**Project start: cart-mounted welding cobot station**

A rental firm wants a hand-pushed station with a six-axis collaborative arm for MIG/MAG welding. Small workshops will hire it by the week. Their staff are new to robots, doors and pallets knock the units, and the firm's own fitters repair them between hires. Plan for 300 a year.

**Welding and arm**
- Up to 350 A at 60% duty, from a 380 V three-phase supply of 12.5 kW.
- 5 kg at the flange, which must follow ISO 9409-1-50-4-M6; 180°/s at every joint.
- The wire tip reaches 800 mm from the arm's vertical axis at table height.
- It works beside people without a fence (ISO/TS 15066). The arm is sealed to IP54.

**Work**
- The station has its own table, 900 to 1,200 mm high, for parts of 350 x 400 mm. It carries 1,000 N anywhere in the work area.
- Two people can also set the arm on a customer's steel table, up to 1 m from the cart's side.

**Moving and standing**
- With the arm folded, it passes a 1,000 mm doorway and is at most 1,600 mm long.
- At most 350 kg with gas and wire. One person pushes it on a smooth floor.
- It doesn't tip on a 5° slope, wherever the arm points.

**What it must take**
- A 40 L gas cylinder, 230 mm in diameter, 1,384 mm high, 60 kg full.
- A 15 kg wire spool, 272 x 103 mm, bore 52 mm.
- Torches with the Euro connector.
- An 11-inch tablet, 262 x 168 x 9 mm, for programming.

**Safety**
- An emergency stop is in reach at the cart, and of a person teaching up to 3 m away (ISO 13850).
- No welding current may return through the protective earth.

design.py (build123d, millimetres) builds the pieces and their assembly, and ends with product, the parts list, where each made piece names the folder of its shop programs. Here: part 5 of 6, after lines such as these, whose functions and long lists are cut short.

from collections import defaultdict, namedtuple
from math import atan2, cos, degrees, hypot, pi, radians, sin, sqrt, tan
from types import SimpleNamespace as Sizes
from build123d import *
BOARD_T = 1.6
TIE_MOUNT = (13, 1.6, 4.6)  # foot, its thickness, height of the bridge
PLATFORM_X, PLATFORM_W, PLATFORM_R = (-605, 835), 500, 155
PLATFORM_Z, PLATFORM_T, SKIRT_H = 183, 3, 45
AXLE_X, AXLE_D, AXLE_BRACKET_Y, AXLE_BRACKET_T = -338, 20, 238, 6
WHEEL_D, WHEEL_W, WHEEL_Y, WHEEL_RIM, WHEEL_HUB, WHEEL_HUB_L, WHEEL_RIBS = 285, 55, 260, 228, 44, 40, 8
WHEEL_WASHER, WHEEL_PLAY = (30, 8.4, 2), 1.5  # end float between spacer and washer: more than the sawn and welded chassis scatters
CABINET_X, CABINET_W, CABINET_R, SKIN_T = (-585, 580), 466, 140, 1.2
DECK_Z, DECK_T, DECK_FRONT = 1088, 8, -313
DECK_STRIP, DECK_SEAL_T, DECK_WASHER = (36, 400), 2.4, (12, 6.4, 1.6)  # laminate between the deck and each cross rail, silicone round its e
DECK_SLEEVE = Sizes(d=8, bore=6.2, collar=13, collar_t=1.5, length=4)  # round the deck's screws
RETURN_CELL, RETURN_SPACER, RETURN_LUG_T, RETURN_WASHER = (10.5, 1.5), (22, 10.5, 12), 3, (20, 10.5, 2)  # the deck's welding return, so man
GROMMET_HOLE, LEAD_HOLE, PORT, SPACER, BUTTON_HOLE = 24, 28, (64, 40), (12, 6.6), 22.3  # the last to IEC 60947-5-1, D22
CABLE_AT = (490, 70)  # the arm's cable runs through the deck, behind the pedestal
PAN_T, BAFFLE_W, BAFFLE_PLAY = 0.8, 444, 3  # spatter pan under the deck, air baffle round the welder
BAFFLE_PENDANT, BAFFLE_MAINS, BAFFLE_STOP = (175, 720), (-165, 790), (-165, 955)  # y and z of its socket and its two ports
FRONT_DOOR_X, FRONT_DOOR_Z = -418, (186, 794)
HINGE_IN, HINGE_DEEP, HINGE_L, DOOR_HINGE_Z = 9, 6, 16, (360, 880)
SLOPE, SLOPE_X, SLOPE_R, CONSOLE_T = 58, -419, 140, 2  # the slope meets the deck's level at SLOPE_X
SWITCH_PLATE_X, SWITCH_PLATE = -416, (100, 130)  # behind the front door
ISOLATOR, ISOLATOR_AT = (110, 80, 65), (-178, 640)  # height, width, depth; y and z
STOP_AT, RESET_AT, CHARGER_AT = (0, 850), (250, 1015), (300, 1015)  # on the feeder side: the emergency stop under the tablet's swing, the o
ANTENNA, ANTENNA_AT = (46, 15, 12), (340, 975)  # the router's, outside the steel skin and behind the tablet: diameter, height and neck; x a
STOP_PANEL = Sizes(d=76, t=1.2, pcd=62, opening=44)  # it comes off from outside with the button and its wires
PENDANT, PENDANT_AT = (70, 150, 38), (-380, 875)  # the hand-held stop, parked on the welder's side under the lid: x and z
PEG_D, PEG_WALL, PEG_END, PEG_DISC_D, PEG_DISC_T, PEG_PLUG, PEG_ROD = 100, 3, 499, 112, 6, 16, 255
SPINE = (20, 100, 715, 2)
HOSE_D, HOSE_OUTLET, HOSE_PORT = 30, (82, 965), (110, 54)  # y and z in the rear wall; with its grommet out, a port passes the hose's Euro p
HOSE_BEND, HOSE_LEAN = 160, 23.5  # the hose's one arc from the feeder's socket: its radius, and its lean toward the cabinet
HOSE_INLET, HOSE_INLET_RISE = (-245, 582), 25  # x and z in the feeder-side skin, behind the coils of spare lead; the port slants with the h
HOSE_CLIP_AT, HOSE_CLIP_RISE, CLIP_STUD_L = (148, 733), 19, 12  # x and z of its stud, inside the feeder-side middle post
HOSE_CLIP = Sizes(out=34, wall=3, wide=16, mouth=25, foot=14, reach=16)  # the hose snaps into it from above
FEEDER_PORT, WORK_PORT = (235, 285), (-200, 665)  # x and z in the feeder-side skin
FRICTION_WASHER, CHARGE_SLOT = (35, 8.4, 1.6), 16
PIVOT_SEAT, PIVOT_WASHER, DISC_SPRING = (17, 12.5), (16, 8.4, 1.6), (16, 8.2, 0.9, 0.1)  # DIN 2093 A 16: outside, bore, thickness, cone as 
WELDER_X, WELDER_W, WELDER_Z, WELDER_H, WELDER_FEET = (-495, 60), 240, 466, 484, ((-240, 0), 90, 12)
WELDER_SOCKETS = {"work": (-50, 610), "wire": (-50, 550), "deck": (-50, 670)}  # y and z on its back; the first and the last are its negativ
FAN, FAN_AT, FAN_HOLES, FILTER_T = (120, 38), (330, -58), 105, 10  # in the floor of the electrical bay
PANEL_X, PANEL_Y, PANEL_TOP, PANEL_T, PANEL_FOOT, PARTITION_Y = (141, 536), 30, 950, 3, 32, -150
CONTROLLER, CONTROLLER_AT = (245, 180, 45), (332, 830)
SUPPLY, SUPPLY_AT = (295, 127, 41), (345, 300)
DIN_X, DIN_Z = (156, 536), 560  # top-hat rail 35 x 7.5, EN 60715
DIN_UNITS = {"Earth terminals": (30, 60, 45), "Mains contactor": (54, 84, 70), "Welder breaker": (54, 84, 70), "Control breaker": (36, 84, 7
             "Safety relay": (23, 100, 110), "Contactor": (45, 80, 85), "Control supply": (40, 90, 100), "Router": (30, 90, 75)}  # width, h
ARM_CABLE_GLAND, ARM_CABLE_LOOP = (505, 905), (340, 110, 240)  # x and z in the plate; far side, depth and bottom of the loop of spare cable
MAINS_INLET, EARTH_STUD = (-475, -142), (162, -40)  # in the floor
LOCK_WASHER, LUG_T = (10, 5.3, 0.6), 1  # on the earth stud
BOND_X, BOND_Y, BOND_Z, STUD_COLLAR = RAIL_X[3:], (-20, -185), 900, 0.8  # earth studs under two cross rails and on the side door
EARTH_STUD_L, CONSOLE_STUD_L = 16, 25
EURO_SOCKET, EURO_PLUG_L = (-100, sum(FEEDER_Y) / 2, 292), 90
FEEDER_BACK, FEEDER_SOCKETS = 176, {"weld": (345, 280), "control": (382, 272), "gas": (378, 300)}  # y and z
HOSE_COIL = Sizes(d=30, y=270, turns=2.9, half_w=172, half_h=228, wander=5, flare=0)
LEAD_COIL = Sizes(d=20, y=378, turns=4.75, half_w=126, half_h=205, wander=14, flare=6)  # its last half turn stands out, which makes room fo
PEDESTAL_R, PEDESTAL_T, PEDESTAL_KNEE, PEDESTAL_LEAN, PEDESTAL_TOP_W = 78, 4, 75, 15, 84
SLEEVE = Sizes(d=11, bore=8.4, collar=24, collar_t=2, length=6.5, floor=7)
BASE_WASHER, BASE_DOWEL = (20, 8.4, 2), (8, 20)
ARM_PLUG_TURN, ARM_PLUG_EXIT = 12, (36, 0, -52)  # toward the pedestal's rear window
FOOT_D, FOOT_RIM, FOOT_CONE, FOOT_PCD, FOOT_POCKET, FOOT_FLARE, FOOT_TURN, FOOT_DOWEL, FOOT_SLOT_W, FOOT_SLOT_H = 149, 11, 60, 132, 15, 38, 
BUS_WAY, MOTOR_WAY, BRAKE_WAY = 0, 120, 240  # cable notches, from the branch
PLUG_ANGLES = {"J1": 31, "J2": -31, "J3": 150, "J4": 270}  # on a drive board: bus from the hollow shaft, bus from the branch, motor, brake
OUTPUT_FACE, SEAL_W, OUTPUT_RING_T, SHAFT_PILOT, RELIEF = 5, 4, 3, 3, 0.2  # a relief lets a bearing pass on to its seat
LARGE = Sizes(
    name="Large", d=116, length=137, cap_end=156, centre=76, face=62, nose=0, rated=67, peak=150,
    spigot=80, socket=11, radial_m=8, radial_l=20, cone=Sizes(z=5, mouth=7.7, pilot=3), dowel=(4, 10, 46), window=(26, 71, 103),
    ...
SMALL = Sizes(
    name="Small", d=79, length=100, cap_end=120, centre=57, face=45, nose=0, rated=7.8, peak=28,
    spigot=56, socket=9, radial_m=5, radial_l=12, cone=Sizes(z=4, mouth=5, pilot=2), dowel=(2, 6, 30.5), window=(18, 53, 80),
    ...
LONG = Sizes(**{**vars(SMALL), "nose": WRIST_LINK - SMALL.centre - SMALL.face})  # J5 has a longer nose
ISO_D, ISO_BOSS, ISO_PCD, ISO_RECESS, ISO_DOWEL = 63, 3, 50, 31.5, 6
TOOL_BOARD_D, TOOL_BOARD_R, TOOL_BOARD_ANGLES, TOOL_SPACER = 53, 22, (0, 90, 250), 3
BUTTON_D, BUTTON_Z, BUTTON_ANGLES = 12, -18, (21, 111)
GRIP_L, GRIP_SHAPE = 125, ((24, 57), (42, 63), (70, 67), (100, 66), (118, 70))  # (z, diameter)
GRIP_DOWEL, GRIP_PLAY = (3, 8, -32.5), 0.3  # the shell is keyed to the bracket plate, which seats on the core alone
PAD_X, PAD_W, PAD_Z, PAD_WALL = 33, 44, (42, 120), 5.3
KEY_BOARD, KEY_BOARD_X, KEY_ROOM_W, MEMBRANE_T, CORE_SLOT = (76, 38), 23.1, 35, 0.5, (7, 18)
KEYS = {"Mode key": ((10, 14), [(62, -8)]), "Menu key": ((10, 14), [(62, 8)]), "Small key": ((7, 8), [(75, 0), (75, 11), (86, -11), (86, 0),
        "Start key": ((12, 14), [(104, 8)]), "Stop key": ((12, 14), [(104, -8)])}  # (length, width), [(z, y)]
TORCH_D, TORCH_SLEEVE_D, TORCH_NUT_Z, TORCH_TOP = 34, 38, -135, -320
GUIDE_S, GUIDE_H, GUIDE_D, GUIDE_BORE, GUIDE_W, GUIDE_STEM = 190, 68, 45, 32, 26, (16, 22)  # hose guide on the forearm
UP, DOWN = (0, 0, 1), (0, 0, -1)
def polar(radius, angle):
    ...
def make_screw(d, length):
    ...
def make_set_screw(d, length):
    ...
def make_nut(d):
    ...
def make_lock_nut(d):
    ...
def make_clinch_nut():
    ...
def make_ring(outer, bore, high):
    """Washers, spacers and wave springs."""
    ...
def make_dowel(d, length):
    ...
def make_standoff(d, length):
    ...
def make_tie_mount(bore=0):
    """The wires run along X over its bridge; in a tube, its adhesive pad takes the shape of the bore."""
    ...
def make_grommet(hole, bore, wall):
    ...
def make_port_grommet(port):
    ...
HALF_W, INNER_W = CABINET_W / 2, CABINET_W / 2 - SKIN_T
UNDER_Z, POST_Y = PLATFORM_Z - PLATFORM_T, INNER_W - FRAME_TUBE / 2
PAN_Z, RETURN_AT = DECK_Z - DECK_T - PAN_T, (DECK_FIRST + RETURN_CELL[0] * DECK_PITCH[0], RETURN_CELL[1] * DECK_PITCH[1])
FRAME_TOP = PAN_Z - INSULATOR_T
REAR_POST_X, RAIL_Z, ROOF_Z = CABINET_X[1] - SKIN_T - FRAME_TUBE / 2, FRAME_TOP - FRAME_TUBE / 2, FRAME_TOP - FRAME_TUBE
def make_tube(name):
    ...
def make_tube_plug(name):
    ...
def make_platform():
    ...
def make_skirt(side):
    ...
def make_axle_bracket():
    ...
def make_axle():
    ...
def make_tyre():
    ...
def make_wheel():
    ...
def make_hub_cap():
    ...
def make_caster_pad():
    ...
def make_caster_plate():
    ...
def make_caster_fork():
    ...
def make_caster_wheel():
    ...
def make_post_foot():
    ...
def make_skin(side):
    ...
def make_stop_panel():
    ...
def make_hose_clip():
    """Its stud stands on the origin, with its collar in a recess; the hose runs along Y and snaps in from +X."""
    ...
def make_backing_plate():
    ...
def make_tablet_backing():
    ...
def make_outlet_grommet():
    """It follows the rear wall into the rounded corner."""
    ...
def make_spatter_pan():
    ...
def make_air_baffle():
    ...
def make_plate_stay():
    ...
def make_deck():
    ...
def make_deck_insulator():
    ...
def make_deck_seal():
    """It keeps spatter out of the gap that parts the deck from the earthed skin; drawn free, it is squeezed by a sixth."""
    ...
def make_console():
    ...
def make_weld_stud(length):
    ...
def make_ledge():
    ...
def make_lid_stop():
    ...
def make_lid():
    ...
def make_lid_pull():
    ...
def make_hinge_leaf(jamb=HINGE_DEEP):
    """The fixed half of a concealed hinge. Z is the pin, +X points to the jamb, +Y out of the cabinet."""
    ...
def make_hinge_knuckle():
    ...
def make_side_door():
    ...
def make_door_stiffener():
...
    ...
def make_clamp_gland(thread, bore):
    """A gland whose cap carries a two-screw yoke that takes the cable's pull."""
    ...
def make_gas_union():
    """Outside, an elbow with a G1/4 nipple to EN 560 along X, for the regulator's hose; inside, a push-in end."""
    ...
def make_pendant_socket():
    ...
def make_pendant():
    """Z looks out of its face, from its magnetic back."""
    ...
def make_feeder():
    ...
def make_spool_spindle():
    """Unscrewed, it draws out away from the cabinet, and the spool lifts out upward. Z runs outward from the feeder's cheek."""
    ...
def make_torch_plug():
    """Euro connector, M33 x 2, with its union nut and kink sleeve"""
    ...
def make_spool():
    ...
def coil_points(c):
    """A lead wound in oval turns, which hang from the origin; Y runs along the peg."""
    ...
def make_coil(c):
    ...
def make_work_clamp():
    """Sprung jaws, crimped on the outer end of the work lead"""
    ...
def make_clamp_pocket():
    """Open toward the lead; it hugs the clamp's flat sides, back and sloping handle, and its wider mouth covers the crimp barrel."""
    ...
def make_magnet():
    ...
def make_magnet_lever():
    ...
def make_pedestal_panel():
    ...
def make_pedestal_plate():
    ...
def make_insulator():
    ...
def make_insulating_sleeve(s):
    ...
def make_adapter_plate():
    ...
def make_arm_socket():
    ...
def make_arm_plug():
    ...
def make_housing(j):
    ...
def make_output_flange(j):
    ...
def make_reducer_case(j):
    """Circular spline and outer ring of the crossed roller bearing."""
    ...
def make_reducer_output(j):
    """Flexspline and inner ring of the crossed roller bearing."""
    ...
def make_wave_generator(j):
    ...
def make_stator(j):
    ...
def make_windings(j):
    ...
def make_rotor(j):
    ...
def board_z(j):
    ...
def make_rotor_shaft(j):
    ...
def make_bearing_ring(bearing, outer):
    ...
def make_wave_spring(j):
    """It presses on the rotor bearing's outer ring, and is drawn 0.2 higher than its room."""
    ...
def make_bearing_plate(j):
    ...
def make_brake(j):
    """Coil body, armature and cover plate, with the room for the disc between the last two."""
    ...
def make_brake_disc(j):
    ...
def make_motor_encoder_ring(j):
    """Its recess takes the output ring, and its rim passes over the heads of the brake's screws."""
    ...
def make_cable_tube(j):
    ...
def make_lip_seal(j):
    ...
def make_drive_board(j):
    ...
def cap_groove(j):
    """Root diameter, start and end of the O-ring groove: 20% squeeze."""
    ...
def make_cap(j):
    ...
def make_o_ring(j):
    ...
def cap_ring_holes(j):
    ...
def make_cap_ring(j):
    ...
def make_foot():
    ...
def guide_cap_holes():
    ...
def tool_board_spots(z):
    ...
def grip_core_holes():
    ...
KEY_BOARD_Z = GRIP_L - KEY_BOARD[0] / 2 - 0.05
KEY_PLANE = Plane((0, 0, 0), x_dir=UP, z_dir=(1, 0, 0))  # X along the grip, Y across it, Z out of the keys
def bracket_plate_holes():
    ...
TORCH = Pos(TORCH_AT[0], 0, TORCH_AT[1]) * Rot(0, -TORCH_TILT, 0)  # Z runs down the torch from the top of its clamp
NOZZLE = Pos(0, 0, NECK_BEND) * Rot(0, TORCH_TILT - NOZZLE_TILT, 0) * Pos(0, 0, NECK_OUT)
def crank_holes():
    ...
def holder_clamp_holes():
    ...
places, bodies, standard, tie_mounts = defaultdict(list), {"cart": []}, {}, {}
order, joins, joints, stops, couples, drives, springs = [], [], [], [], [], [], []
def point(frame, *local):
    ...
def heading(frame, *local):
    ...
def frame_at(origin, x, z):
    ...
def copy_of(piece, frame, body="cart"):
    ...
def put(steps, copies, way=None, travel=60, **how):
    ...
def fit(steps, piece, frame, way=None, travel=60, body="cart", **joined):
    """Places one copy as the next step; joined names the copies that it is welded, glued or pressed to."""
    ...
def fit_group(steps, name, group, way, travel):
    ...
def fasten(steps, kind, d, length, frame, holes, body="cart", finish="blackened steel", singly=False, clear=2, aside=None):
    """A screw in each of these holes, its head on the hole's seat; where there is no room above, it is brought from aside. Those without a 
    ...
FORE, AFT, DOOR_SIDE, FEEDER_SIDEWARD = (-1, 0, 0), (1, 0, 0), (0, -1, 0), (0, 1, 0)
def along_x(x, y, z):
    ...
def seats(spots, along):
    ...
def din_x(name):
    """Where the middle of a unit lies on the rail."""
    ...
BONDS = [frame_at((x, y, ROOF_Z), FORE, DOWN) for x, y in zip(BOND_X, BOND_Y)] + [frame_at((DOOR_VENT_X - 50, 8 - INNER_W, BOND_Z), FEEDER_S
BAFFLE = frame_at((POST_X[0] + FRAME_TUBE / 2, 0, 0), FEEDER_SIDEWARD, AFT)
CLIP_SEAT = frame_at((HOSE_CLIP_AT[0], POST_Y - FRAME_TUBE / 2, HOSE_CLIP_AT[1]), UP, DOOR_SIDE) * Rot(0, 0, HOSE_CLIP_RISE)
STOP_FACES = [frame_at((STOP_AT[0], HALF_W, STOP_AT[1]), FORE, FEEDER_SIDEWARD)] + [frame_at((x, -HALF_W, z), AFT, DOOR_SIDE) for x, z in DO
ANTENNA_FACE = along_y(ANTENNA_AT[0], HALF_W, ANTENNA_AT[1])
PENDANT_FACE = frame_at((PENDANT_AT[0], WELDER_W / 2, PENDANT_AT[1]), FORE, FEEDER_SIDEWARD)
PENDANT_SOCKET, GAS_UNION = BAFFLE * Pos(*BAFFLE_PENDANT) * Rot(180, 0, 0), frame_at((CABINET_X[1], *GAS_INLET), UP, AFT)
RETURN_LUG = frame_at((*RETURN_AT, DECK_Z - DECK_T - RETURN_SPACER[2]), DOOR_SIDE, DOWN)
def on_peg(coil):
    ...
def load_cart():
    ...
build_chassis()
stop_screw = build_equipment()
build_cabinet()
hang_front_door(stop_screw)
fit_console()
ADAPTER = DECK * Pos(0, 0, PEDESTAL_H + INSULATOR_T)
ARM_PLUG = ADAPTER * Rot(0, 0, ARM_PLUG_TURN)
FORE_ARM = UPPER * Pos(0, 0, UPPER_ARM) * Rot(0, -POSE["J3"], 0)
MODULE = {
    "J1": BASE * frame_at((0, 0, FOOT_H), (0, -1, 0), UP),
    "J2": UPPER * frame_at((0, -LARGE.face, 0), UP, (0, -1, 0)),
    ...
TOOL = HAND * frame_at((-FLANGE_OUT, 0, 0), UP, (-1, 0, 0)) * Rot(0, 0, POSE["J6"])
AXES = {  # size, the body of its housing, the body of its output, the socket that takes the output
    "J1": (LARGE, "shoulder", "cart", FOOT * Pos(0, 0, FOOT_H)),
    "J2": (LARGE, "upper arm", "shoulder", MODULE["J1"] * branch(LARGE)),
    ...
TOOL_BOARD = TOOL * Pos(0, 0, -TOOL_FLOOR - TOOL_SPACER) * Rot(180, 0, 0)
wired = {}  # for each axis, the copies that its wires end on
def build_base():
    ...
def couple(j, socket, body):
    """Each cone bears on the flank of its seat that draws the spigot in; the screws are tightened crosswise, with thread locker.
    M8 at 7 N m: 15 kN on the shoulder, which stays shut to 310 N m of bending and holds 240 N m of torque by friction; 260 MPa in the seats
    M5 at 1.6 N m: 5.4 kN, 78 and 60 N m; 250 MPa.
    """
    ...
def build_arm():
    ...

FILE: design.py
def build_tool():
    out, back, keyward, steps = heading(TOOL), heading(TOOL, *DOWN), heading(TOOL, 1, 0, 0), []
    flange = fit(steps, "Tool flange", TOOL, body="tool")
    for angle in BUTTON_ANGLES:
        seat = TOOL * Rot(0, 0, angle) * frame_at((SMALL.d / 2, 0, BUTTON_Z), UP, (1, 0, 0))
        fit(steps, "Wrist button", seat, heading(seat), 20, "tool", glue=flange)
    put(steps, [copy_of("Board spacer", TOOL_BOARD * Pos(spot), "tool") for spot in tool_board_spots(-TOOL_SPACER)], back)
    fit(steps, "Tool board", TOOL_BOARD, back, body="tool")
    fasten(steps, "Screw", 2.5, 10, TOOL_BOARD, seats(tool_board_spots(BOARD_T), DOWN), "tool")
    fit_group(order, "tool flange", steps, out, 40)
    couple(SMALL, AXES["J6"][3], "tool")

    steps, keys = [], lambda x, z, y=0: TOOL * KEY_PLANE.location * Pos(z, -y, x)
    core = fit(steps, "Grip core", TOOL, body="tool")
    fit(steps, "Flange dowel", TOOL * Pos(-ISO_PCD / 2, 0, -5), back, 20, "tool", press=core)
    fit_group(order, "grip core", steps, out, 40)
    fasten(order, "Screw", 6, 16, TOOL, grip_core_holes()[:4], "tool", singly=True)
    steps = []
    shell = fit(steps, "Grip shell", TOOL, body="tool")
    membrane = fit(steps, "Key membrane", keys(PAD_X - PAD_WALL - MEMBRANE_T, KEY_BOARD_Z), out, 90, "tool", glue=shell)  # the keys' spring, bonded along its rim only
    for name, (_, spots) in KEYS.items():
        for z, y in spots:
            fit(steps, name, keys(PAD_X - PAD_WALL, z, y), keyward, 20, "tool", glue=membrane)
    fit(steps, "Key board", keys(KEY_BOARD_X, KEY_BOARD_Z), out, 90, "tool")
    fit_group(order, "grip shell", steps, out, 140)
    steps = []
    plate = fit(steps, "Bracket plate", TOOL * Pos(0, 0, GRIP_L), body="tool")
    fit(steps, "Grip dowel", TOOL * Pos(GRIP_DOWEL[2], 0, GRIP_L - GRIP_DOWEL[1] / 2), back, 20, "tool", press=plate)
    fit_group(order, "bracket plate", steps, out, 40)
    fasten(order, "Screw", 5, 16, TOOL * Pos(0, 0, GRIP_L), bracket_plate_holes()[:4], "tool")
    torch = TOOL * TORCH
    fit(order, "Bracket crank", TOOL, out, body="tool")
    fasten(order, "Screw", 5, 12, TOOL, crank_holes()[:2], "tool", "zinc steel")
    holder = fit(order, "Torch holder", torch, heading(torch), body="tool")
    fasten(order, "Screw", 5, 12, TOOL, crank_holes()[2:], "tool")
    fit(order, "Torch body", torch, heading(torch, *DOWN), body="tool", clamp=holder)
    fasten(order, "Screw", 4, 16, torch, holder_clamp_holes(), "tool")
    put(order, [copy_of("Torch neck", torch, "tool"), copy_of("Contact tip", torch * NOZZLE, "tool"), copy_of("Gas nozzle", torch * NOZZLE, "tool")], heading(torch))


def close_caps():
    guide = places["Hose guide"][0]
    fit(order, "Hose guide cap", guide, heading(guide, *AFT), body="forearm")
    put(order, [copy_of("Tapping screw", guide * along_x(h.at[0] - h.seat[1], h.at[1], 0), "forearm") for h in guide_cap_holes()], heading(guide, *AFT))
    for axis, (j, case, *_) in AXES.items():
        frame, steps = MODULE[axis], []
        fit(steps, f"{j.name} cap", frame, body=case)
        fit(steps, f"{j.name} O-ring", frame * Pos(0, 0, sum(cap_groove(j)[1:]) / 2), heading(frame, *DOWN), 20, case)
        fit_group(order, axis + " cap", steps, heading(frame), 30)
        fit(order, f"{j.name} cap ring", frame, heading(frame), 20, case)
        fasten(order, "Screw", *j.cap_screws[1:3], frame, cap_ring_holes(j), case, "zinc steel", clear=30)


build_base()
build_arm()
build_tool()
close_caps()
load_cart()


# ---------------------------------------------------------------- wiring

BUS = {"+48V": "red", "GND": "black", "PE": "green-yellow", "CAN_H": "yellow", "CAN_L": "white"}
MAINS = {"L1": "brown", "L2": "black", "L3": "grey", "N": "blue", "PE": "green-yellow"}
COLOURS = {**BUS, **MAINS, "U": "brown", "V": "blue", "W": "grey", "+24V": "red", "+3V3": "red"}
WELDING_CABLE = {"kind": "welding cable H01N2-D", "d": 15, "amps": 270}  # 50 mm2; 350 A at 60% heats it as 270 A do
FREE_LENGTHS = {  # of each stretch between ends and holds
    "J1 motor": [95], "J1 brake": [70], "J2 motor": [95], "J2 brake": [70], "J3 motor": [95], "J3 brake": [70], "J4 motor": [75], "J4 brake": [55], "J5 motor": [75], "J5 brake": [55],
    "J6 motor": [75], "J6 brake": [55], "Bus to J1": [275], "Bus to J2": [300], "Bus to J3": [240, 68, 240], "Bus to J4": [410, 95, 190], "Bus to J5": [230], "Bus to J6": [255],
    "Bus to the tool": [165], "Wrist button 1": [27], "Wrist button 2": [26], "Grip keys": [200], "Mains cord": [46, 425], "Mains feed": [405, 445, 180, 220, 230], "Welder feed": [170],
    "Welder mains": [230], "Control feed": [85], "Filter feed": [110], "Control supply feed": [175], "Drive supply contact": [470], "Drive supply line": [205],
    "Drive supply feed": [150], "Filter earth": [120, 95], "Controller earth": [75, 80], "Frame earth": [160, 220], "Cabinet earth": [225, 295], "Door earth": [245],
    "Welder earth": [145], "Contactor feed": [155], "Drive power": [135], "Controller supply": [135], "Relay supply": [135], "Router supply": [100], "Fan": [355, 47],
    "Charger supply": [265], "Router link": [110, 125], "Welder link": [250], "Arm cable": [1915, 325], "Stop circuit": [605, 250, 465, 385, 370, 205, 430, 370], "Pendant cord": [1000], "Reset": [535, 110],
    "Contactor coil": [105], "Mains contactor coil": [275], "Stop signal": [125], "Welder stop": [380], "Welding lead": [500], "Feeder control": [550],
    "Gas hose": [380, 395, 780], "Work return": [485, 240], "Deck return": [415], "Antenna lead": [600, 180],
}
harnesses, ELECTRICS, PREWIRED = [], tie_mounts["router link"][0], tie_mounts["gas low"][0]


def cores(nets, size, amps, start="a", end="b"):
    """One wire of each net, from pin to pin."""
    return [[net, f"{start}.{pin}", f"{end}.{pin}", f"{size} {COLOURS.get(net, 'violet')}", 0 if net == "PE" else amps] for pin, net in enumerate(nets.split(), 1)]


def harness(name, after, ends, runs, wires=(), holds=None, cables=(), **cover):
    lengths, laid = iter(FREE_LENGTHS.get(name, ())), []
    for run in runs:
        via = [item for stop in run[:-1] for item in ([stop, next(lengths, 0)] if isinstance(stop, str) else [list(stop)])] + [run[-1]]
        laid.append({"via": via, **cover})
    harnesses.append({"name": name, "after": after, "ends": ends, "holds": holds or {}, "runs": laid, "wires": list(wires), "cables": list(cables)})


def lead(name, after, a, b, way, wires=(), holds=None, cable=None, **cover):
    harness(name, after, {"a": a, "b": b}, [["a", *way, "b"]], wires, holds, [{**cable, "from": "a", "to": "b"}] if cable else (), **cover)


def end_on(copy, by, at, out, row=None, **more):
    return {"on": copy, "by": by, "at": list(at), "out": list(out), "row": list(row or (UP if out == AFT else AFT)), **more}


def ties(d, *names, early=False):
    """A cable tie round a bundle of this diameter at each of these mounts; in the tubes they are drawn tight before the fittings go on."""
    mounts = {name: tie_mounts[name] for name in names}
    return {name: {"tie": copy, "at": point(frame, 0, 0, TIE_MOUNT[2] + d / 2 + 0.1), "along": heading(frame, *AFT), **({"after": copy} if early else {})} for name, (copy, frame) in mounts.items()}


def drive_plug(axis, ref):
    """The elbow's fused outlet takes the wrist's smaller plug; on the other boards both bus sockets are alike."""
    return {"board": wired[axis].board, "ref": ref, "fitted_in_place": True, **({} if axis == "J3" else {"keyed": "both bus sockets have the same pins"})}


def over_board(axis, ref, way):
    """From a plug over the drive board's edge and down through its notch."""
    j, frame = AXES[axis][0], MODULE[axis]
    notch, low = j.board_notch[0] + 3.5, 5 * (ref == "J4") * (1 + (j is LARGE))
    crown = (Vector(polar(j.plug_r, PLUG_ANGLES[ref])) + Vector(polar(notch - 1.5, way))) / 2
    return [point(frame, crown.X, crown.Y, j.cap_end - 8 - low), point(frame, *polar(notch - 1.5, way), j.cap_end - 19 - low), point(frame, *polar(notch, way), board_z(j) - 2)]


def through_branch(axis):
    j, frame = AXES[axis][0], MODULE[axis]
    return [*over_board(axis, "J2", BUS_WAY), point(frame, j.board_notch[0] + 3, 0, j.plate[1] + 2), point(frame, j.face - 13, 0, j.centre + 4), point(frame, j.face, 0, j.centre)]


def through_shaft(axis):
    j, frame = AXES[axis][0], MODULE[axis]
    return [point(frame, *polar(j.plug_r / 2, PLUG_ANGLES["J1"]), j.cap_end - 6), *(point(frame, 0, 0, z) for z in (board_z(j) + 6, j.centre, -j.nose))]


def bus(name, after, a, b, way, amps, holds=None, plus="+48V"):
    wires = cores(" ".join(BUS), "AWG22 PTFE", 0.1)
    wires[:3] = cores("+48V GND PE", "AWG18 PTFE" if amps > 3 else "AWG22 PTFE", amps)
    wires[0][0] = plus
    lead(name, after, a, b, way, wires, holds, cover="twisted")


def wire_arm():
    for axis, (j, *_) in AXES.items():
        frame, unit, large = MODULE[axis], wired[axis], j is LARGE
        motor, brake = frame * Rot(0, 0, MOTOR_WAY), frame * Rot(0, 0, BRAKE_WAY)
        start = end_on(unit.motor, "lead", point(motor, j.stator_d / 2 - j.rim - 2, 0, j.stack[1] + j.winding), heading(frame), heading(motor, 0, 1, 0), pitch=2)
        lead(f"{axis} motor", unit.board, drive_plug(axis, "J3"), start, over_board(axis, "J3", MOTOR_WAY), cores("U V W", *(("AWG16 PTFE", 11) if large else ("AWG22 PTFE", 2.4))))
        start = end_on(unit.brake, "lead", point(brake, j.brake[0] / 2, 0, j.plate[1] + 3), heading(brake, 0.8, 0, 0.6), heading(brake, 0, 1, 0), pitch=1.2)
        lead(f"{axis} brake", unit.board, drive_plug(axis, "J4"), start, over_board(axis, "J4", BRAKE_WAY), cores("+48V BRAKE", "AWG26 PTFE", 0.35 if large else 0.2))
    inlet = end_on("Arm socket-1", "lead", point(ADAPTER, 0, 0, 10), UP, pitch=3, after="Arm socket-1")
    bus("Bus to J1", "@J1", drive_plug("J1", "J1"), inlet, through_shaft("J1"), 7)
    bus("Bus to J2", "@J2", drive_plug("J1", "J2"), drive_plug("J2", "J1"), through_branch("J1") + through_shaft("J2")[-2::-1], 6)
    held = ties(4, "upper arm low", "upper arm high", early=True)
    bus("Bus to J3", "@J3", drive_plug("J2", "J2"), drive_plug("J3", "J2"), [*through_branch("J2")[:-1], *held, *through_branch("J3")[-2::-1]], 4, held)
    held = ties(3.1, "forearm low", "forearm high", early=True)
    bus("Bus to J4", "@J4", drive_plug("J3", "J1"), drive_plug("J4", "J2"), [*through_shaft("J3"), point(FORE_ARM, 0, 0, 25), *held, *through_branch("J4")[-2::-1]], 2.2, held, "FUSED>+48V")
    bus("Bus to J5", "@J5", drive_plug("J4", "J1"), drive_plug("J5", "J2"), through_shaft("J4") + through_branch("J5")[-2::-1], 1.5)
    bus("Bus to J6", "@J6", drive_plug("J5", "J1"), drive_plug("J6", "J2"), through_shaft("J5") + through_branch("J6")[-2::-1], 0.8)
    tool_plug = lambda ref: {"board": "Tool board-1", "ref": ref, "fitted_in_place": True}
    bus("Bus to the tool", "@tool flange", drive_plug("J6", "J1"), {**tool_plug("J1"), "after": "Tool board-1"}, through_shaft("J6"), 0.1)
    for k, (angle, net) in enumerate(zip(BUTTON_ANGLES, ("DRAG", "POINT")), 1):
        frame = TOOL * Rot(0, 0, angle)
        button = end_on(f"Wrist button-{k}", "lead", point(frame, SMALL.d / 2 - 9, 0, BUTTON_Z - 1), heading(frame, -1, 0, 0), heading(frame, 0, 1, 0), pitch=1.2)
        lead(f"Wrist button {k}", "Tool board-1", button, tool_plug(f"J{k + 2}"), [point(frame, 24, 0, -24), point(frame, 18.5, 0, -29)], cores(net + " GND", "AWG28 PTFE", 0.01))
    lead("Grip keys", "@grip shell", {**tool_plug("J2"), "after": "Tool board-1"}, {"board": "Key board-1", "ref": "J1", "fitted_in_place": True},
         [point(TOOL, *at) for at in ((6, -7, -30), (1, -1.5, -18), (0, 0, 0), (0, 0, GRIP_L - 22), (10, 0, GRIP_L - 8))], cores("+3V3 GND KEYS STOP", "AWG28 PTFE", 0.01))


def terminal(unit, way, deep, aside=0, pitch=6, by="ferrule"):
    """A row of terminals on the top or the bottom of a unit on the rail."""
    return end_on(unit + "-1", by, (din_x(unit) + aside, PANEL_Y - deep, DIN_Z + way[2] * DIN_UNITS[unit][1] / 2), way, pitch=pitch)


def box_terminal(unit, way, deep, aside, pitch=6, by="ferrule"):
    size, at = (CONTROLLER, CONTROLLER_AT) if unit == "Controller" else (SUPPLY, SUPPLY_AT)
    return end_on(unit + "-1", by, (at[0] + aside, PANEL_Y - deep, at[1] + way[2] * size[1] / 2), way, pitch=pitch)


def plugged_last(end):
    """An end that hangs in the cabinet until that is lowered, and is then connected through the side door."""
    return {**end, "after": "@cabinet"}


def jumper(name, a, b, wires, rise=0, **cover):
    """Straight across, or in a bow where both ends leave the same way."""
    start, end, out = Vector(a["at"]), Vector(b["at"]), Vector(a["out"])
    lead(name, ELECTRICS, a, b, [tuple(start + (end - start) * f + out * rise) for f in (0.25, 0.75) if rise], wires, **cover)


def on_welder(by, y, z, **more):
    """Its terminals are on its back, in reach through the side door and the partition."""
    return end_on("Welder-1", by, (WELDER_X[1], y, z), AFT, FEEDER_SIDEWARD, **more)


def plug_tail(piece, k):
    frame = places[piece][k - 1]
    return end_on(f"{piece}-{k}", "screw", point(frame, 45, 0, 25), heading(frame, *AFT), heading(frame, 0, 1, 0), amps=400, mm2=70)


def wire_mains():
    """Cord, isolator, breakers, mains contactor, welder and the two supplies."""
    (x, y), phases, heavy, light = MAINS_INLET, "L1 L2 L3", "4 mm2 600 V", "1.5 mm2 600 V"
    five = [[net, str(pin), str(pin), colour, 18 * (net in phases)] for pin, (net, colour) in enumerate(MAINS.items(), 1)]
    pole = lambda way: end_on("Isolator-1", "screw", (SWITCH_PLATE_X + 30, ISOLATOR_AT[0], ISOLATOR_AT[1] + way[2] * ISOLATOR[0] / 2), way, pitch=5)
    lead("Mains cord", "@cabinet", {"by": "open", "at": [x, y, UNDER_Z - 35], "out": UP}, pole(DOWN), ["gland"],
         holds={"gland": {"by": "Mains gland-1", "at": [x, y, PLATFORM_Z + 8], "along": UP}}, cable={"kind": "5x4 rubber mains cable H07RN-F", "d": 17, "cores": five})
    harness("Mains feed", "@cabinet",
            {"a": pole(UP), "strip": {"by": "strip", "at": [190, -85, 400], "along": AFT},
             "b": terminal("Welder breaker", DOWN, 45, pitch=17), "neutral": terminal("Control breaker", DOWN, 45, 8.5), "earth": terminal("Earth terminals", DOWN, 22, 8)},
            [["a", point(BAFFLE, *BAFFLE_MAINS, 0), "mains feed", (40, -175, 470), (PANEL_X[0], -100, 405), "strip"], ["strip", "b"], ["strip", "neutral"], ["strip", "earth"]],
            cores(phases, heavy, 18, "strip") + [["N", "strip.4", "neutral.1", heavy + " blue", 3], ["PE", "strip.5", "earth.1", heavy + " green-yellow"]],
            ties(12.5, "mains feed"), [{"kind": "5x4 PVC power cable", "d": 12.5, "from": "a", "to": "strip", "cores": five}])
    jumper("Welder feed", terminal("Welder breaker", UP, 45, pitch=17), terminal("Mains contactor", UP, 45, -6, 12), cores(phases, heavy, 18), 65)
    lead("Welder mains", ELECTRICS, terminal("Mains contactor", DOWN, 45, -6, 12), on_welder("ferrule", -60, 500, pitch=10), [(205, -30, 455), (PANEL_X[0], -55, 480)], cores(phases, heavy, 18))
    jumper("Control feed", terminal("Welder breaker", DOWN, 14, 17), terminal("Control breaker", DOWN, 40, -8.5), cores("L3", heavy, 3), 35)
    jumper("Filter feed", terminal("Control breaker", UP, 45, pitch=17), terminal("Mains filter", UP, 45, 6), cores("L3 N", light, 3), 42)
    jumper("Control supply feed", terminal("Mains filter", DOWN, 42, 6), terminal("Control supply", DOWN, 42, -8), cores("L3 N PE", light, 0.6), 55)
    past = din_x("Earth terminals")  # the filtered live crosses the rail in front of the low earth terminals
    lead("Drive supply contact", ELECTRICS, terminal("Mains filter", DOWN, 42, -12), terminal("Mains contactor", UP, 10, 18), [(330, -45, 480), (past + 15, -50, 490), (past, -35, 590), (past + 25, 5, 650)], cores("L3", light, 2.5))
    jumper("Drive supply line", terminal("Mains contactor", DOWN, 16, 18), box_terminal("Drive supply", UP, 20, 8), cores("L3", light, 2.5))
    jumper("Drive supply feed", terminal("Mains filter", DOWN, 20, 8), box_terminal("Drive supply", UP, 20, 20), cores("N PE", light, 2.5))


def wire_earth():
    lead("Filter earth", ELECTRICS, terminal("Earth terminals", DOWN, 8, 10), terminal("Mains filter", DOWN, 20, -12), ["filter earth"], cores("PE", "1.5 mm2", 0), ties(3, "filter earth"))
    lead("Controller earth", ELECTRICS, terminal("Earth terminals", UP, 10, 8), box_terminal("Controller", DOWN, 10, -110), ["controller earth"], cores("PE", "2.5 mm2", 0), ties(3.7, "controller earth"))
    stud = end_on("Earth stud-1", "ring M5", (*EARTH_STUD, PLATFORM_Z + LOCK_WASHER[2]), FEEDER_SIDEWARD, UP)
    lead("Frame earth", ELECTRICS, terminal("Earth terminals", DOWN, 8, -10), stud, ["frame earth", (EARTH_STUD[0], PANEL_Y - 10, PLATFORM_Z + 50)], cores("PE", "4 mm2", 0), ties(4.2, "frame earth"))
    lugs = [end_on(f"Earth weld stud-{k}", "ring M5", point(seat, 0, 0, STUD_COLLAR + LOCK_WASHER[2]), heading(seat, *AFT), heading(seat)) for k, seat in enumerate(BONDS, 1)]
    lead("Cabinet earth", "@cabinet", terminal("Earth terminals", UP, 20, -8), lugs[0], ["cabinet earth", (175, -10, 940), (205, BOND_Y[0], 1020)], cores("PE", "4 mm2", 0), ties(4.2, "cabinet earth"))
    lead("Door earth", "@cabinet", lugs[1], lugs[2], [(385, -186, 1010), (395, -190, 930), (365, -188, 885)], cores("PE", "4 mm2 flex", 0))
    lead("Welder earth", ELECTRICS, terminal("Earth terminals", DOWN, 22, -8), on_welder("ferrule", -25, 500), [(PANEL_X[0], -20, 485)], cores("PE", "4 mm2 600 V", 0))

def wire_controls():
    jumper("Contactor feed", box_terminal("Drive supply", UP, 25, 80, 10), terminal("Contactor", DOWN, 25, pitch=10), cores("+48V GND", "4 mm2", 7))
    jumper("Drive power", terminal("Contactor", UP, 30, -4, 10), box_terminal("Controller", DOWN, 32, 88, 10), cores("+48V GND", "4 mm2", 7))
    jumper("Controller supply", terminal("Control supply", UP, 20), box_terminal("Controller", DOWN, 20, 112), cores("+24V GND", "0.75 mm2", 1.9))
    jumper("Relay supply", terminal("Control supply", UP, 74), terminal("Safety relay", UP, 74, pitch=5), cores("+24V GND", "0.5 mm2", 0.6), 42)
    jumper("Router supply", terminal("Control supply", DOWN, 60, 6), terminal("Router", DOWN, 50, 4), cores("+24V GND", "0.5 mm2", 0.2), 40)
    fan = end_on("Cabinet fan-1", "lead", (FAN_AT[0] + FAN[0] / 2, FAN_AT[1], PLATFORM_Z + 8), AFT, FEEDER_SIDEWARD, pitch=2.5)
    lead("Fan", ELECTRICS, terminal("Control supply", DOWN, 76, -8), fan, [(470, -55, 230), "fan"], cores("+24V GND", "0.5 mm2", 0.25), ties(3.4, "fan"))
    charger = end_on("Charging socket-1", "spade 2.8", (CHARGER_AT[0], HALF_W - 35, CHARGER_AT[1]), DOOR_SIDE, pitch=9)
    lead("Charger supply", PREWIRED, plugged_last(box_terminal("Controller", UP, 25, -110)), charger, [(225, 20, 985), (285, 110, 1000)], cores("+24V GND", "0.5 mm2", 0.7))
    network = {"kind": "Cat6 patch cable", "d": 5, "amps": 0.1}
    lead("Router link", ELECTRICS, terminal("Router", UP, 30, by="RJ45"), end_on("Controller-1", "RJ45", (CONTROLLER_AT[0] + CONTROLLER[0] / 2, PANEL_Y - 25, CONTROLLER_AT[1]), AFT, UP), ["router link"], holds=ties(5, "router link"), cable=network)
    lead("Antenna lead", PREWIRED, plugged_last(terminal("Router", UP, 50, by="SMA")), end_on("WLAN antenna-1", "lead", point(ANTENNA_FACE, 0, 0, -ANTENNA[2]), DOOR_SIDE),
         [(505, -35, 720), (480, -85, 860), (465, -55, 995), (460, 35, 1030), "antenna roof", (370, 150, 1005)], holds=ties(2.8, "antenna roof"), cable={"kind": "RG174 coax", "d": 2.8, "amps": 0.1})
    lead("Welder link", ELECTRICS, box_terminal("Controller", DOWN, 30, -60, by="RJ45"), on_welder("RJ45", -95, 645), [(235, -45, 690), (PANEL_X[0], -90, 660)], cable=network)
    # 1.5 m of the arm's cable hang behind the electrical plate, and draw out through the deck when the base is carried to a table; the gland in the plate takes the pull
    (x, y), (near, z), (far, behind, low) = CABLE_AT, ARM_CABLE_GLAND, ARM_CABLE_LOOP
    plug = end_on("Arm socket-1", "M17 5", point(ARM_PLUG, *ARM_PLUG_EXIT), heading(ARM_PLUG, *AFT), UP, drawn="Arm plug-1", after="Arm plug-1")
    way = [point(ARM_PLUG, PEDESTAL_R + 4, 0, ARM_PLUG_EXIT[2]), (x - 20, y - 18, DECK_Z + 38), (x, y, DECK_Z - DECK_T / 2), (x - 10, y + 5, ROOF_Z - 20), (far + 20, behind, 780), (far, behind, low + 80),
           ((far + near) / 2, behind, low), (near, behind, low + 80), (near, behind, z - 70), "gland", (near - 10, -60, z + 45), (near - 60, -40, z + 115)]
    lead("Arm cable", "@magnetic base", plug, {**box_terminal("Controller", UP, 25, 75, by="pluggable 5.08 5"), "fitted_in_place": True}, way,
         holds={"gland": {"by": "Arm cable gland-1", "at": [near, PANEL_Y - 10, z], "along": DOOR_SIDE}},
         cable={"kind": "5x1.5 screened hybrid robot cable", "d": 9, "cores": [[net, str(pin), str(pin), colour, 7 if pin < 3 else 0.1] for pin, (net, colour) in enumerate(BUS.items(), 1)]})


def wire_stop():
    """Two channels through the cart's three buttons and the pendant's, in series, to the safety relay, and from there two ways each to the drives and to the arc."""
    button = lambda copy, x, z, out=0: end_on(copy, "screw", (x, HALF_W + out - 45, z), DOOR_SIDE, pitch=4)
    enabling = "ENABLE_1 ENABLED_1 ENABLE_2 ENABLED_2"
    loops = [("S11", "a.1", "b.1"), ("DOOR_1", "b.2", "door.1"), ("HANDLE_1", "door.2", "handle.1"), ("LOOP_1", "handle.2", "socket.1"), ("S12", "socket.2", "a.2"), ("S21", "a.3", "b.3"), ("DOOR_2", "b.4", "door.3"), ("HANDLE_2", "door.4", "handle.3"), ("LOOP_2", "handle.4", "socket.3"), ("S22", "socket.4", "a.4")]
    loops += [(net, f"enable.{pin}", f"socket.{pin + 4}") for pin, net in enumerate(enabling.split(), 1)]
    harness("Stop circuit", PREWIRED,
            {"a": plugged_last(terminal("Safety relay", UP, 88, pitch=4)), "enable": plugged_last(box_terminal("Controller", UP, 25, -50, 4)), "b": button("Emergency stop-1", *STOP_AT, STOP_PANEL.t),
             "socket": end_on("Pendant socket-1", "solder", point(PENDANT_SOCKET, 0, 0, -12), AFT, FEEDER_SIDEWARD, pitch=2),
             "door": end_on("Emergency stop-2", "screw", point(STOP_FACES[1], 0, 0, STOP_PANEL.t - 45), FEEDER_SIDEWARD, pitch=4),
             "handle": end_on("Emergency stop-3", "screw", point(STOP_FACES[2], 0, 0, STOP_PANEL.t - 45), FEEDER_SIDEWARD, pitch=4)},
            [["a", (360, -65, 720), (260, -45, 950), (200, 60, 1000), "stop roof"], ["enable", (250, 40, 985), "stop roof"],
             ["stop roof", (70, 130, 960), (50, 160, 780), (0, 148, 790), "b"], ["stop roof", "pendant roof", (-270, 172, 930), (-255, 175, 770), "socket"],
             ["pendant roof", (-268, 100, 1030), "door roof", (-190, -90, 1005), (-70, -150, 950), (0, -148, 905), "door"],
             ["door roof", (-243, -95, 1000), (-278, -155, 965), point(BAFFLE, *BAFFLE_STOP, 0), (-350, -155, 940), (-385, -146, 920), "handle"]],
            [[*wire, "0.34 mm2 violet", 0.03] for wire in loops], ties(6, "stop roof", "pendant roof", "door roof"), cover="sleeve")
    cord = end_on("Stop pendant-1", "lead", point(PENDANT_FACE, 0, -PENDANT[1] / 2 - 20, PENDANT[2] / 2), DOWN)
    nets = ("LOOP_1 S12 LOOP_2 S22 " + enabling).split()
    lead("Pendant cord", "Stop pendant-1", cord, end_on("Pendant socket-1", "M12 8", point(PENDANT_SOCKET, 0, 0, 13), FORE, FEEDER_SIDEWARD, exit=DOWN), [(-378, 138, 620), (-370, 110, 330), (-355, 120, 255), (-342, 165, 330), (-342, 175, 600)],
         cable={"kind": "8x0.25 PUR spiral cord, 1 m closed and 4.5 m drawn out", "d": 6,
                "cores": [[net, str(pin), str(pin), colour, 0.03] for pin, (net, colour) in enumerate(zip(nets, "white brown green yellow grey pink blue red".split()), 1)]})
    lead("Reset", PREWIRED, plugged_last(terminal("Safety relay", UP, 44, pitch=4)), button("Reset button-1", *RESET_AT), [(370, -40, 740), (320, -35, 930), (285, 0, 1000), "reset roof"],
         cores("S33 S34", "0.34 mm2", 0.03), ties(3, "reset roof"))
    jumper("Contactor coil", terminal("Safety relay", UP, 56, pitch=5), terminal("Contactor", UP, 56, 8, 5), cores("COIL_1 GND MIRROR_1 MIRROR_2", "0.5 mm2", 0.25), 40)
    jumper("Mains contactor coil", terminal("Safety relay", UP, 30, pitch=5), terminal("Mains contactor", UP, 26, 10, 5), cores("COIL_2 GND MIRROR_2 MIRROR_3", "0.5 mm2 600 V", 0.25), 80, cover="sleeve")
    jumper("Stop signal", terminal("Safety relay", UP, 12, pitch=5), box_terminal("Controller", DOWN, 12, 58, 5), cores("STOPPED_1 STOPPED_2", "0.5 mm2", 0.01))
    lead("Welder stop", ELECTRICS, terminal("Safety relay", DOWN, 80, pitch=5), on_welder("ferrule", -100, 520, pitch=5), [(360, -70, 460), (PANEL_X[0], -100, 500)], cores("ARC_1 ARC_2", "0.5 mm2 600 V", 0.02))


def wire_welding():
    """The current returns from the deck by its own lead, and from work elsewhere by the clamp; neither pole touches the earthed frame."""
    port, back = Vector(FEEDER_PORT[0], INNER_W, FEEDER_PORT[1]), FEEDER_BACK + 8
    lead("Welding lead", "Welding plug-2", plug_tail("Welding plug", 1), plug_tail("Welding plug", 2), [(100, 70, 500), (175, 120, 350), tuple(port + (-17, -35, 0))], cable=WELDING_CABLE)
    lead("Feeder control", "Welding plug-2", on_welder("M12 power 4", 95, 500), end_on("Wire feeder-1", "M12 power 4", (back, *FEEDER_SOCKETS["control"]), AFT),
         [(200, 105, 440), (240, 160, 295), tuple(port + (10, 0, -5)), (272, 335, 272)], cable={"kind": "feeder control cable", "d": 7, "amps": 4})
    held = ties(6, "gas high", "gas low")
    lead("Gas hose", PREWIRED, end_on("Gas union-1", "fitting", point(GAS_UNION, 0, 0, -20), FORE, UP), end_on("Wire feeder-1", "fitting", (back, *FEEDER_SOCKETS["gas"]), AFT, after="Welding plug-2"),
         [(525, -50, 975), (530, 20, 1005), (525, 55, 940), (550, 66, 870), *held, (550, 72, 290), (450, 75, 225), (310, 90, 240), (258, 160, 285), tuple(port + (15, 0, 7)), (248, 335, 298)], holds=held, cable={"kind": "PU hose 6x4", "d": 6})
    tail, (x, z) = on_peg(LEAD_COIL) * Spline(coil_points(LEAD_COIL)), WORK_PORT
    lead("Work return", "Work lead-1", plug_tail("Work plug", 1), end_on("Work lead-1", "mould", tail @ 0, tuple(-(tail % 0)), FEEDER_SIDEWARD),
         [(70, 125, 620), (-110, 142, 650), "gland", (x - 8, 325, z - 25)], holds={"gland": {"by": "Work lead gland-1", "at": [x, HALF_W + 10, z], "along": FEEDER_SIDEWARD}}, cable={**WELDING_CABLE, "d": 17})
    lug = end_on("Screw M10x25-1", "ring M10", point(RETURN_LUG), DOOR_SIDE, DOWN, amps=400, mm2=50)
    lead("Deck return", "Screw M10x25-1", lug, plugged_last(plug_tail("Work plug", 2)), [(RETURN_AT[0], WELDER_SOCKETS["deck"][0], 970)], cable=WELDING_CABLE)


wire_arm()
wire_mains()
wire_earth()
wire_controls()
wire_stop()
wire_welding()

# The torch's own hose package, 3.4 m, leaves the feeder's Euro socket in one wide arc, enters the cabinet behind the coils, and climbs nearly straight, through a clip, to the rear wall;
# from there it rises behind the arm to the split guide on the forearm. It is drawn in by a cord, plug first
# For work on a table, the spare package from the peg is plugged into the feeder instead, and stays outside the cabinet
# In use a regulator takes the place of the cylinder's cap, and its 0.8 m hose screws onto the gas union in the rear wall
SOCKET_ARC = frame_at(Vector(EURO_SOCKET) - (EURO_PLUG_L, 0, 0), FORE, FEEDER_SIDEWARD) * Rot(-HOSE_LEAN, 0, 0) * Pos(0, HOSE_BEND)
TORCH_HOSE = [
    *[["cart", point(SOCKET_ARC, *polar(HOSE_BEND, turn - 90), 0), heading(SOCKET_ARC, *polar(1, turn), 0)] for turn in range(0, 121, 30)],
    ["cart", [HOSE_INLET[0], HALF_W, HOSE_INLET[1]], [0.84, -0.37, 0.39]],
    ["cart", [-100, 179, 645], [0.93, -0.13, 0.34]],
    ["cart", point(CLIP_SEAT, 0, HOSE_CLIP.reach, HOSE_CLIP.out), heading(CLIP_SEAT, 0, -1, 0)],
    ["cart", [460, 147, 848], [0.87, -0.28, 0.4]],
    ["cart", [CABINET_X[1], *HOSE_OUTLET], [0.44, -0.16, 0.88]],
    ["cart", [604, 83, 1065], [-0.03, 0.1, 1]],
    ["cart", [585, 59, 1220], [-0.3, -0.22, 0.93]],
    ["shoulder", [505, -5, 1488], [-0.19, -0.18, 0.96]],
    ["upper arm", [482, -17, 1760], [-0.06, 0, 1]],
    ["forearm", [406, -45, 1864], [-0.97, -0.2, 0.12]],
    ["forearm", point(FORE_ARM, GUIDE_H, 0, GUIDE_S), heading(FORE_ARM)],
    ["wrist 1", [-54, -200, 1936], [-0.8, -0.52, 0.3]],
    ["tool", [-332, -329, 2032], [-0.97, -0.24, -0.02]],
    ["tool", point(TOOL * TORCH, 0, 0, TORCH_TOP), heading(TOOL * TORCH)],
]

# J1 to J6, turn of the spool, seconds, arc on
WELD_PROGRAM = [
    ((-11.8, -17.4, 32.8, -24.7, -1.9, -90.0), 0, 0.9, False),
    ((-11.8, -14.3, 44.1, -39.0, -1.9, -90.0), 0, 0.3, False),
    ((-12.3, -7.1, 38.3, -40.4, -2.2, -88.5), 20, 0.3, True),
    ((-6.2, 4.1, 25.2, -32.8, -10.4, -39.7), 40, 0.35, True),
    ((-8.0, 14.3, 10.3, -20.1, -11.9, 0.2), 60, 0.35, True),
    ((-15.5, 12.0, 13.4, -21.7, -11.9, -3.3), 80, 0.4, True),
    ((-23.2, 10.1, 16.4, -24.3, -12.0, -11.2), 100, 0.4, True),
    ((-30.8, 10.6, 16.1, -25.3, -11.9, -14.9), 120, 0.4, True),
    ((-36.0, 19.9, 1.1, -11.4, -9.8, 26.6), 140, 0.35, True),
    ((-44.2, 22.0, -3.3, -4.7, -3.7, 63.1), 160, 0.35, True),
    ((-52.1, 15.4, 5.5, -6.4, 1.4, 87.8), 180, 0.3, True),
    ((-52.1, 14.3, -6.2, 6.4, 1.4, 87.8), 180, 0.3, False),
    ((-28, -6, 6, 4, -35, 40), 180, 0.7, False),
    ((0, 0, 0, 0, 0, 0), 180, 0.6, False),
]


def copies(piece, shape):
    return [place * shape for place in places[piece]]


if __name__ == "__main__":
    assembly = Compound(children=[
        *copies("Platform", make_platform()),  # Platform
        *copies("Door-side skirt", make_skirt(-1)),  # Door-side skirt
        *copies("Feeder-side skirt", make_skirt(1)),  # Feeder-side skirt
        *copies("Chassis rail", make_tube("chassis_rail")),  # Chassis rail
        *copies("Chassis cross tube", make_tube("chassis_cross_tube")),  # Chassis cross tube
        *copies("Chassis tie", make_tube("chassis_tie")),  # Chassis tie
        *copies("Axle bracket", make_axle_bracket()),  # Axle bracket
        *copies("Axle", make_axle()),  # Axle
        *copies("Caster pad", make_caster_pad()),  # Caster pad
        *copies("Wheel spacer", make_ring(32, AXLE_D + 0.4, WHEEL_Y - PLATFORM_W / 2)),  # Wheel spacer
        *copies("Wheel", make_wheel()),  # Wheel
        *copies("Tyre", make_tyre()),  # Tyre
        *copies("Wheel washer", make_ring(*WHEEL_WASHER)),  # Wheel washer
        *copies("Hub cap", make_hub_cap()),  # Hub cap
        *copies("Caster plate", make_caster_plate()),  # Caster plate
        *copies("Caster fork", make_caster_fork()),  # Caster fork
        *copies("Caster wheel", make_caster_wheel()),  # Caster wheel
        *copies("Post", make_tube("post")),  # Post
        *copies("Rear post", make_tube("rear_post")),  # Rear post
        *copies("Post foot", make_post_foot()),  # Post foot
        *copies("Cross rail", make_tube("cross_rail")),  # Cross rail
        *copies("Front rail", make_tube("front_rail")),  # Front rail
        *copies("Rear rail", make_tube("rear_rail")),  # Rear rail
        *copies("Rear tie", make_tube("rear_tie")),  # Rear tie
        *copies("Door-side skin", make_skin(-1)),  # Door-side skin
        *copies("Feeder-side skin", make_skin(1)),  # Feeder-side skin
        *copies("Backing plate", make_backing_plate()),  # Backing plate
        *copies("Tablet backing plate", make_tablet_backing()),  # Tablet backing plate
        *copies("Spatter pan", make_spatter_pan()),  # Spatter pan
        *copies("Air baffle", make_air_baffle()),  # Air baffle
        *copies("Plate stay", make_plate_stay()),  # Plate stay
        *copies("Cylinder pad", make_cylinder_pad()),  # Cylinder pad
        *copies("Pivot lug", make_pivot_lug()),  # Pivot lug
        *copies("Switch plate", make_switch_plate()),  # Switch plate
        *copies("Console ledge", make_ledge()),  # Console ledge
        *copies("Deck", make_deck()),  # Deck
        *copies("Deck insulator", make_deck_insulator()),  # Deck insulator
        *copies("Deck bush", make_insulating_sleeve(DECK_SLEEVE)),  # Deck bush
        *copies("Deck washer", make_ring(*DECK_WASHER)),  # Deck washer
        *copies("Deck seal", make_deck_seal()),  # Deck seal
        *copies("Return spacer", make_ring(*RETURN_SPACER)),  # Return spacer
        *copies("Return washer", make_ring(*RETURN_WASHER)),  # Return washer
        *copies("Hose clip", make_hose_clip()),  # Hose clip
        *copies("Clip stud", make_weld_stud(CLIP_STUD_L)),  # Clip stud
        *copies("Chassis plug", make_tube_plug("chassis_rail")),  # Chassis plug
        *copies("Spine plug", make_tube_plug("rack_spine")),  # Spine plug
        *copies("Spine spacer", make_ring(*SPACER, SPINE[0] - SPINE[3])),  # Spine spacer
        *copies("Deck grommet", make_grommet(GROMMET_HOLE, 14, DECK_T + PAN_T)),  # Deck grommet
        *copies("Hose grommet", make_port_grommet(PORT)),  # Hose grommet
        *copies("Inlet grommet", make_port_grommet(HOSE_PORT)),  # Inlet grommet
        *copies("Outlet grommet", make_outlet_grommet()),  # Outlet grommet
        *copies("Cable grommet", make_grommet(LEAD_HOLE, 18, SKIN_T)),  # Cable grommet
        *copies("Console", make_console()),  # Console
        *copies("Weld stud", make_weld_stud(CONSOLE_STUD_L)),  # Weld stud
        *copies("Console lid", make_lid()),  # Console lid
        *copies("Lid stop", make_lid_stop()),  # Lid stop
        *copies("Lid pull", make_lid_pull()),  # Lid pull
        *copies("Lid hinge leaf", make_hinge_leaf()),  # Lid hinge leaf
        *copies("Lid hinge knuckle", make_hinge_knuckle()),  # Lid hinge knuckle
        *copies("Side door", make_side_door()),  # Side door
        *copies("Door stiffener", make_door_stiffener()),  # Door stiffener
        *copies("Door hinge leaf", make_hinge_leaf(HINGE_DEEP - 0.22)),  # Door hinge leaf
        *copies("Door hinge knuckle", make_hinge_knuckle()),  # Door hinge knuckle
        *copies("Door latch", make_latch()),  # Door latch
        *copies("Latch spindle", make_latch_spindle()),  # Latch spindle
        *copies("Latch cam", make_latch_cam()),  # Latch cam
        *copies("Front door", make_front_door()),  # Front door
        *copies("Door rib", make_door_rib()),  # Door rib
        *copies("Pane tape", make_pane_tape()),  # Pane tape
        *copies("Window pane", make_pane()),  # Window pane
        *copies("Door pivot", make_shoulder_screw()),  # Door pivot
        *copies("Door washer", make_ring(14, 6.4, FRONT_DOOR_Z[0] - PLATFORM_Z)),  # Door washer
        *copies("Door catch", make_door_catch()),  # Door catch
        *copies("Catch plunger", make_catch_plunger()),  # Catch plunger
        *copies("Handle arm", make_handle_arm()),  # Handle arm
        *copies("Handle bar", make_handle_bar()),  # Handle bar
        *copies("Boss cap", make_boss_cap()),  # Boss cap
        *copies("Cable peg", make_peg()),  # Cable peg
        *copies("Peg disc", make_peg_disc()),  # Peg disc
        *copies("Peg rod", make_dowel(10, PEG_ROD)),  # Peg rod
        *copies("Rack spine", make_tube("rack_spine")),  # Rack spine
        *copies("Door-side upright", make_rack_upright(-1)),  # Door-side upright
        *copies("Feeder-side upright", make_rack_upright(1)),  # Feeder-side upright
        *copies("Cylinder strap", make_strap()),  # Cylinder strap
        *copies("Gas cylinder", make_gas_cylinder()),  # Gas cylinder
        *copies("Cylinder cap", make_cylinder_cap()),  # Cylinder cap
        *copies("Feeder tray", make_tray()),  # Feeder tray
        *copies("Tablet bracket", make_tablet_bracket()),  # Tablet bracket
        *copies("Lower tablet link", make_tablet_link(False)),  # Lower tablet link
        *copies("Upper tablet link", make_tablet_link(True)),  # Upper tablet link
        *copies("Tablet head", make_tablet_head()),  # Tablet head
        *copies("Pivot washer", make_ring(*PIVOT_WASHER)),  # Pivot washer
        *copies("Disc spring washer", make_disc_spring()),  # Disc spring washer
        *copies("Friction washer", make_ring(*FRICTION_WASHER)),  # Friction washer
        *copies("Tablet cradle", make_cradle()),  # Tablet cradle
        *copies("Cradle jaw", make_cradle_jaw()),  # Cradle jaw
        *copies("Jaw pin", make_jaw_pin()),  # Jaw pin
        *copies("Jaw spring", make_jaw_spring()),  # Jaw spring
        *copies("Tablet", make_tablet()),  # Tablet
        *copies("Console spacer", make_ring(*SPACER, DECK_Z - CONSOLE_T - FRAME_TOP)),  # Console spacer
        *copies("Earth stud", make_screw(5, 12)),  # Earth stud
        *copies("Earth weld stud", make_weld_stud(EARTH_STUD_L)),  # Earth weld stud
        *copies("Earth lock washer", make_ring(*LOCK_WASHER)),  # Earth lock washer
        *copies("Earth stud nut", make_nut(5)),  # Earth stud nut
        *copies("Lock nut M4", make_lock_nut(4)),  # Lock nut M4
        *copies("Lock nut M5", make_lock_nut(5)),  # Lock nut M5
        *copies("Lock nut M6", make_lock_nut(6)),  # Lock nut M6
        *copies("Lock nut M8", make_lock_nut(8)),  # Lock nut M8
        *copies("Clinch nut", make_clinch_nut()),  # Clinch nut
        *copies("Work plug", make_twist_lock_plug()),  # Work plug
        *copies("Welding plug", make_twist_lock_plug()),  # Welding plug
        *copies("Tie mount", make_tie_mount()),  # Tie mount
        *copies("Welder", make_welder()),  # Welder
        *copies("Cabinet fan", make_fan()),  # Cabinet fan
        *copies("Fan filter", make_fan_filter()),  # Fan filter
        *copies("Electrical plate", make_electrical_plate()),  # Electrical plate
        *copies("Stand cheek", make_stand_cheek()),  # Stand cheek
        *copies("Stand front", make_stand_front()),  # Stand front
        *copies("Controller", make_flanged_box(CONTROLLER)),  # Controller
        *copies("Drive supply", make_flanged_box(SUPPLY)),  # Drive supply
        *copies("DIN rail", make_din_rail()),  # DIN rail
        *copies("Earth terminals", make_din_unit("Earth terminals")),  # Earth terminals
        *copies("Isolator", make_isolator()),  # Isolator
        *copies("Isolator handle", make_isolator_handle()),  # Isolator handle
        *copies("Mains contactor", make_din_unit("Mains contactor")),  # Mains contactor
        *copies("Welder breaker", make_din_unit("Welder breaker")),  # Welder breaker
        *copies("Control breaker", make_din_unit("Control breaker")),  # Control breaker
        *copies("Mains filter", make_din_unit("Mains filter")),  # Mains filter
        *copies("Control supply", make_din_unit("Control supply")),  # Control supply
        *copies("Contactor", make_din_unit("Contactor")),  # Contactor
        *copies("Safety relay", make_din_unit("Safety relay")),  # Safety relay
        *copies("Router", make_din_unit("Router")),  # Router
        *copies("WLAN antenna", make_antenna()),  # WLAN antenna
        *copies("Emergency stop", make_panel_button(40)),  # Emergency stop
        *copies("Stop panel", make_stop_panel()),  # Stop panel
        *copies("Stop pendant", make_pendant()),  # Stop pendant
        *copies("Pendant socket", make_pendant_socket()),  # Pendant socket
        *copies("Reset button", make_panel_button(24)),  # Reset button
        *copies("Charging socket", make_charging_socket()),  # Charging socket
        *copies("Button nut", make_ring(30, 22, 6)),  # Button nut
        *copies("Mains gland", make_bulkhead(25, 17.2)),  # Mains gland
        *copies("Mains gland nut", make_nut(25)),  # Mains gland nut
        *copies("Gland nut", make_nut(20)),  # Gland nut
        *copies("Gas union", make_gas_union()),  # Gas union

        *copies("Arm cable gland", make_clamp_gland(20, 9.2)),  # Arm cable gland
        *copies("Work lead gland", make_clamp_gland(25, 17.2)),  # Work lead gland
        *copies("Work lead gland nut", make_nut(25)),  # Work lead gland nut
        *copies("Wire feeder", make_feeder()),  # Wire feeder
        *copies("Wire spool", make_spool()),  # Wire spool
        *copies("Spool spindle", make_spool_spindle()),  # Spool spindle
        *copies("Torch plug", make_torch_plug()),  # Torch plug
        *copies("Spare hose package", make_coil(HOSE_COIL)),  # Spare hose package
        *copies("Work lead", make_coil(LEAD_COIL)),  # Work lead
        *copies("Work clamp", make_work_clamp()),  # Work clamp
        *copies("Clamp pocket", make_clamp_pocket()),  # Clamp pocket
        *copies("Pedestal panel", make_pedestal_panel()),  # Pedestal panel
        *copies("Pedestal plate", make_pedestal_plate()),  # Pedestal plate
        *copies("Switchable magnet", make_magnet()),  # Switchable magnet
        *copies("Magnet lever", make_magnet_lever()),  # Magnet lever
        *copies("Insulator", make_insulator()),  # Insulator
        *copies("Insulating sleeve", make_insulating_sleeve(SLEEVE)),  # Insulating sleeve
        *copies("Base washer", make_ring(*BASE_WASHER)),  # Base washer
        *copies("Insulating dowel", make_dowel(*BASE_DOWEL)),  # Insulating dowel
        *copies("Adapter plate", make_adapter_plate()),  # Adapter plate
        *copies("Arm socket", make_arm_socket()),  # Arm socket
        *copies("Arm plug", make_arm_plug()),  # Arm plug
        *copies("Foot", make_foot()),  # Foot
        *copies("Foot dowel", make_dowel(FOOT_DOWEL, 16)),  # Foot dowel
        *copies("Long housing", make_housing(LONG)),  # Long housing
        *copies("Long output flange", make_output_flange(LONG)),  # Long output flange
        *copies("Large housing", make_housing(LARGE)),  # Large housing
        *copies("Large output flange", make_output_flange(LARGE)),  # Large output flange
        *copies("Large reducer case", make_reducer_case(LARGE)),  # Large reducer case
        *copies("Large reducer output", make_reducer_output(LARGE)),  # Large reducer output
        *copies("Large wave generator", make_wave_generator(LARGE)),  # Large wave generator
        *copies("Large stator", make_stator(LARGE)),  # Large stator
        *copies("Large windings", make_windings(LARGE)),  # Large windings
        *copies("Large rotor", make_rotor(LARGE)),  # Large rotor
        *copies("Large rotor shaft", make_rotor_shaft(LARGE)),  # Large rotor shaft
        *copies("Large bearing inner ring", make_bearing_ring(LARGE.bearing, False)),  # Large bearing inner ring
        *copies("Large bearing outer ring", make_bearing_ring(LARGE.bearing, True)),  # Large bearing outer ring
        *copies("Large wave spring", make_wave_spring(LARGE)),  # Large wave spring
        *copies("Large bearing plate", make_bearing_plate(LARGE)),  # Large bearing plate
        *copies("Large brake", make_brake(LARGE)),  # Large brake
        *copies("Large brake disc", make_brake_disc(LARGE)),  # Large brake disc
        *copies("Large motor encoder ring", make_motor_encoder_ring(LARGE)),  # Large motor encoder ring
        *copies("Large output encoder ring", make_ring(LARGE.output_ring, LARGE.ring_seat + 0.02, OUTPUT_RING_T)),  # Large output encoder ring
        *copies("Large cable tube", make_cable_tube(LARGE)),  # Large cable tube
        *copies("Large tube bearing inner ring", make_bearing_ring(LARGE.tube_bearing, False)),  # Large tube bearing inner ring
        *copies("Large tube bearing outer ring", make_bearing_ring(LARGE.tube_bearing, True)),  # Large tube bearing outer ring
        *copies("Large lip seal", make_lip_seal(LARGE)),  # Large lip seal
        *copies("Large standoff", make_standoff(*LARGE.standoff[:2])),  # Large standoff
        *copies("Large drive board", make_drive_board(LARGE)),  # Large drive board
        *copies("Elbow drive board", make_drive_board(LARGE)),  # Elbow drive board
        *copies("Large dowel", make_dowel(*LARGE.dowel[:2])),  # Large dowel
        *copies("Large coupling screw", make_set_screw(LARGE.radial_m, LARGE.radial_l)),  # Large coupling screw
        *copies("Large cap", make_cap(LARGE)),  # Large cap
        *copies("Large O-ring", make_o_ring(LARGE)),  # Large O-ring
        *copies("Large cap ring", make_cap_ring(LARGE)),  # Large cap ring
        *copies("Small housing", make_housing(SMALL)),  # Small housing
        *copies("Small output flange", make_output_flange(SMALL)),  # Small output flange
        *copies("Small reducer case", make_reducer_case(SMALL)),  # Small reducer case
        *copies("Small reducer output", make_reducer_output(SMALL)),  # Small reducer output
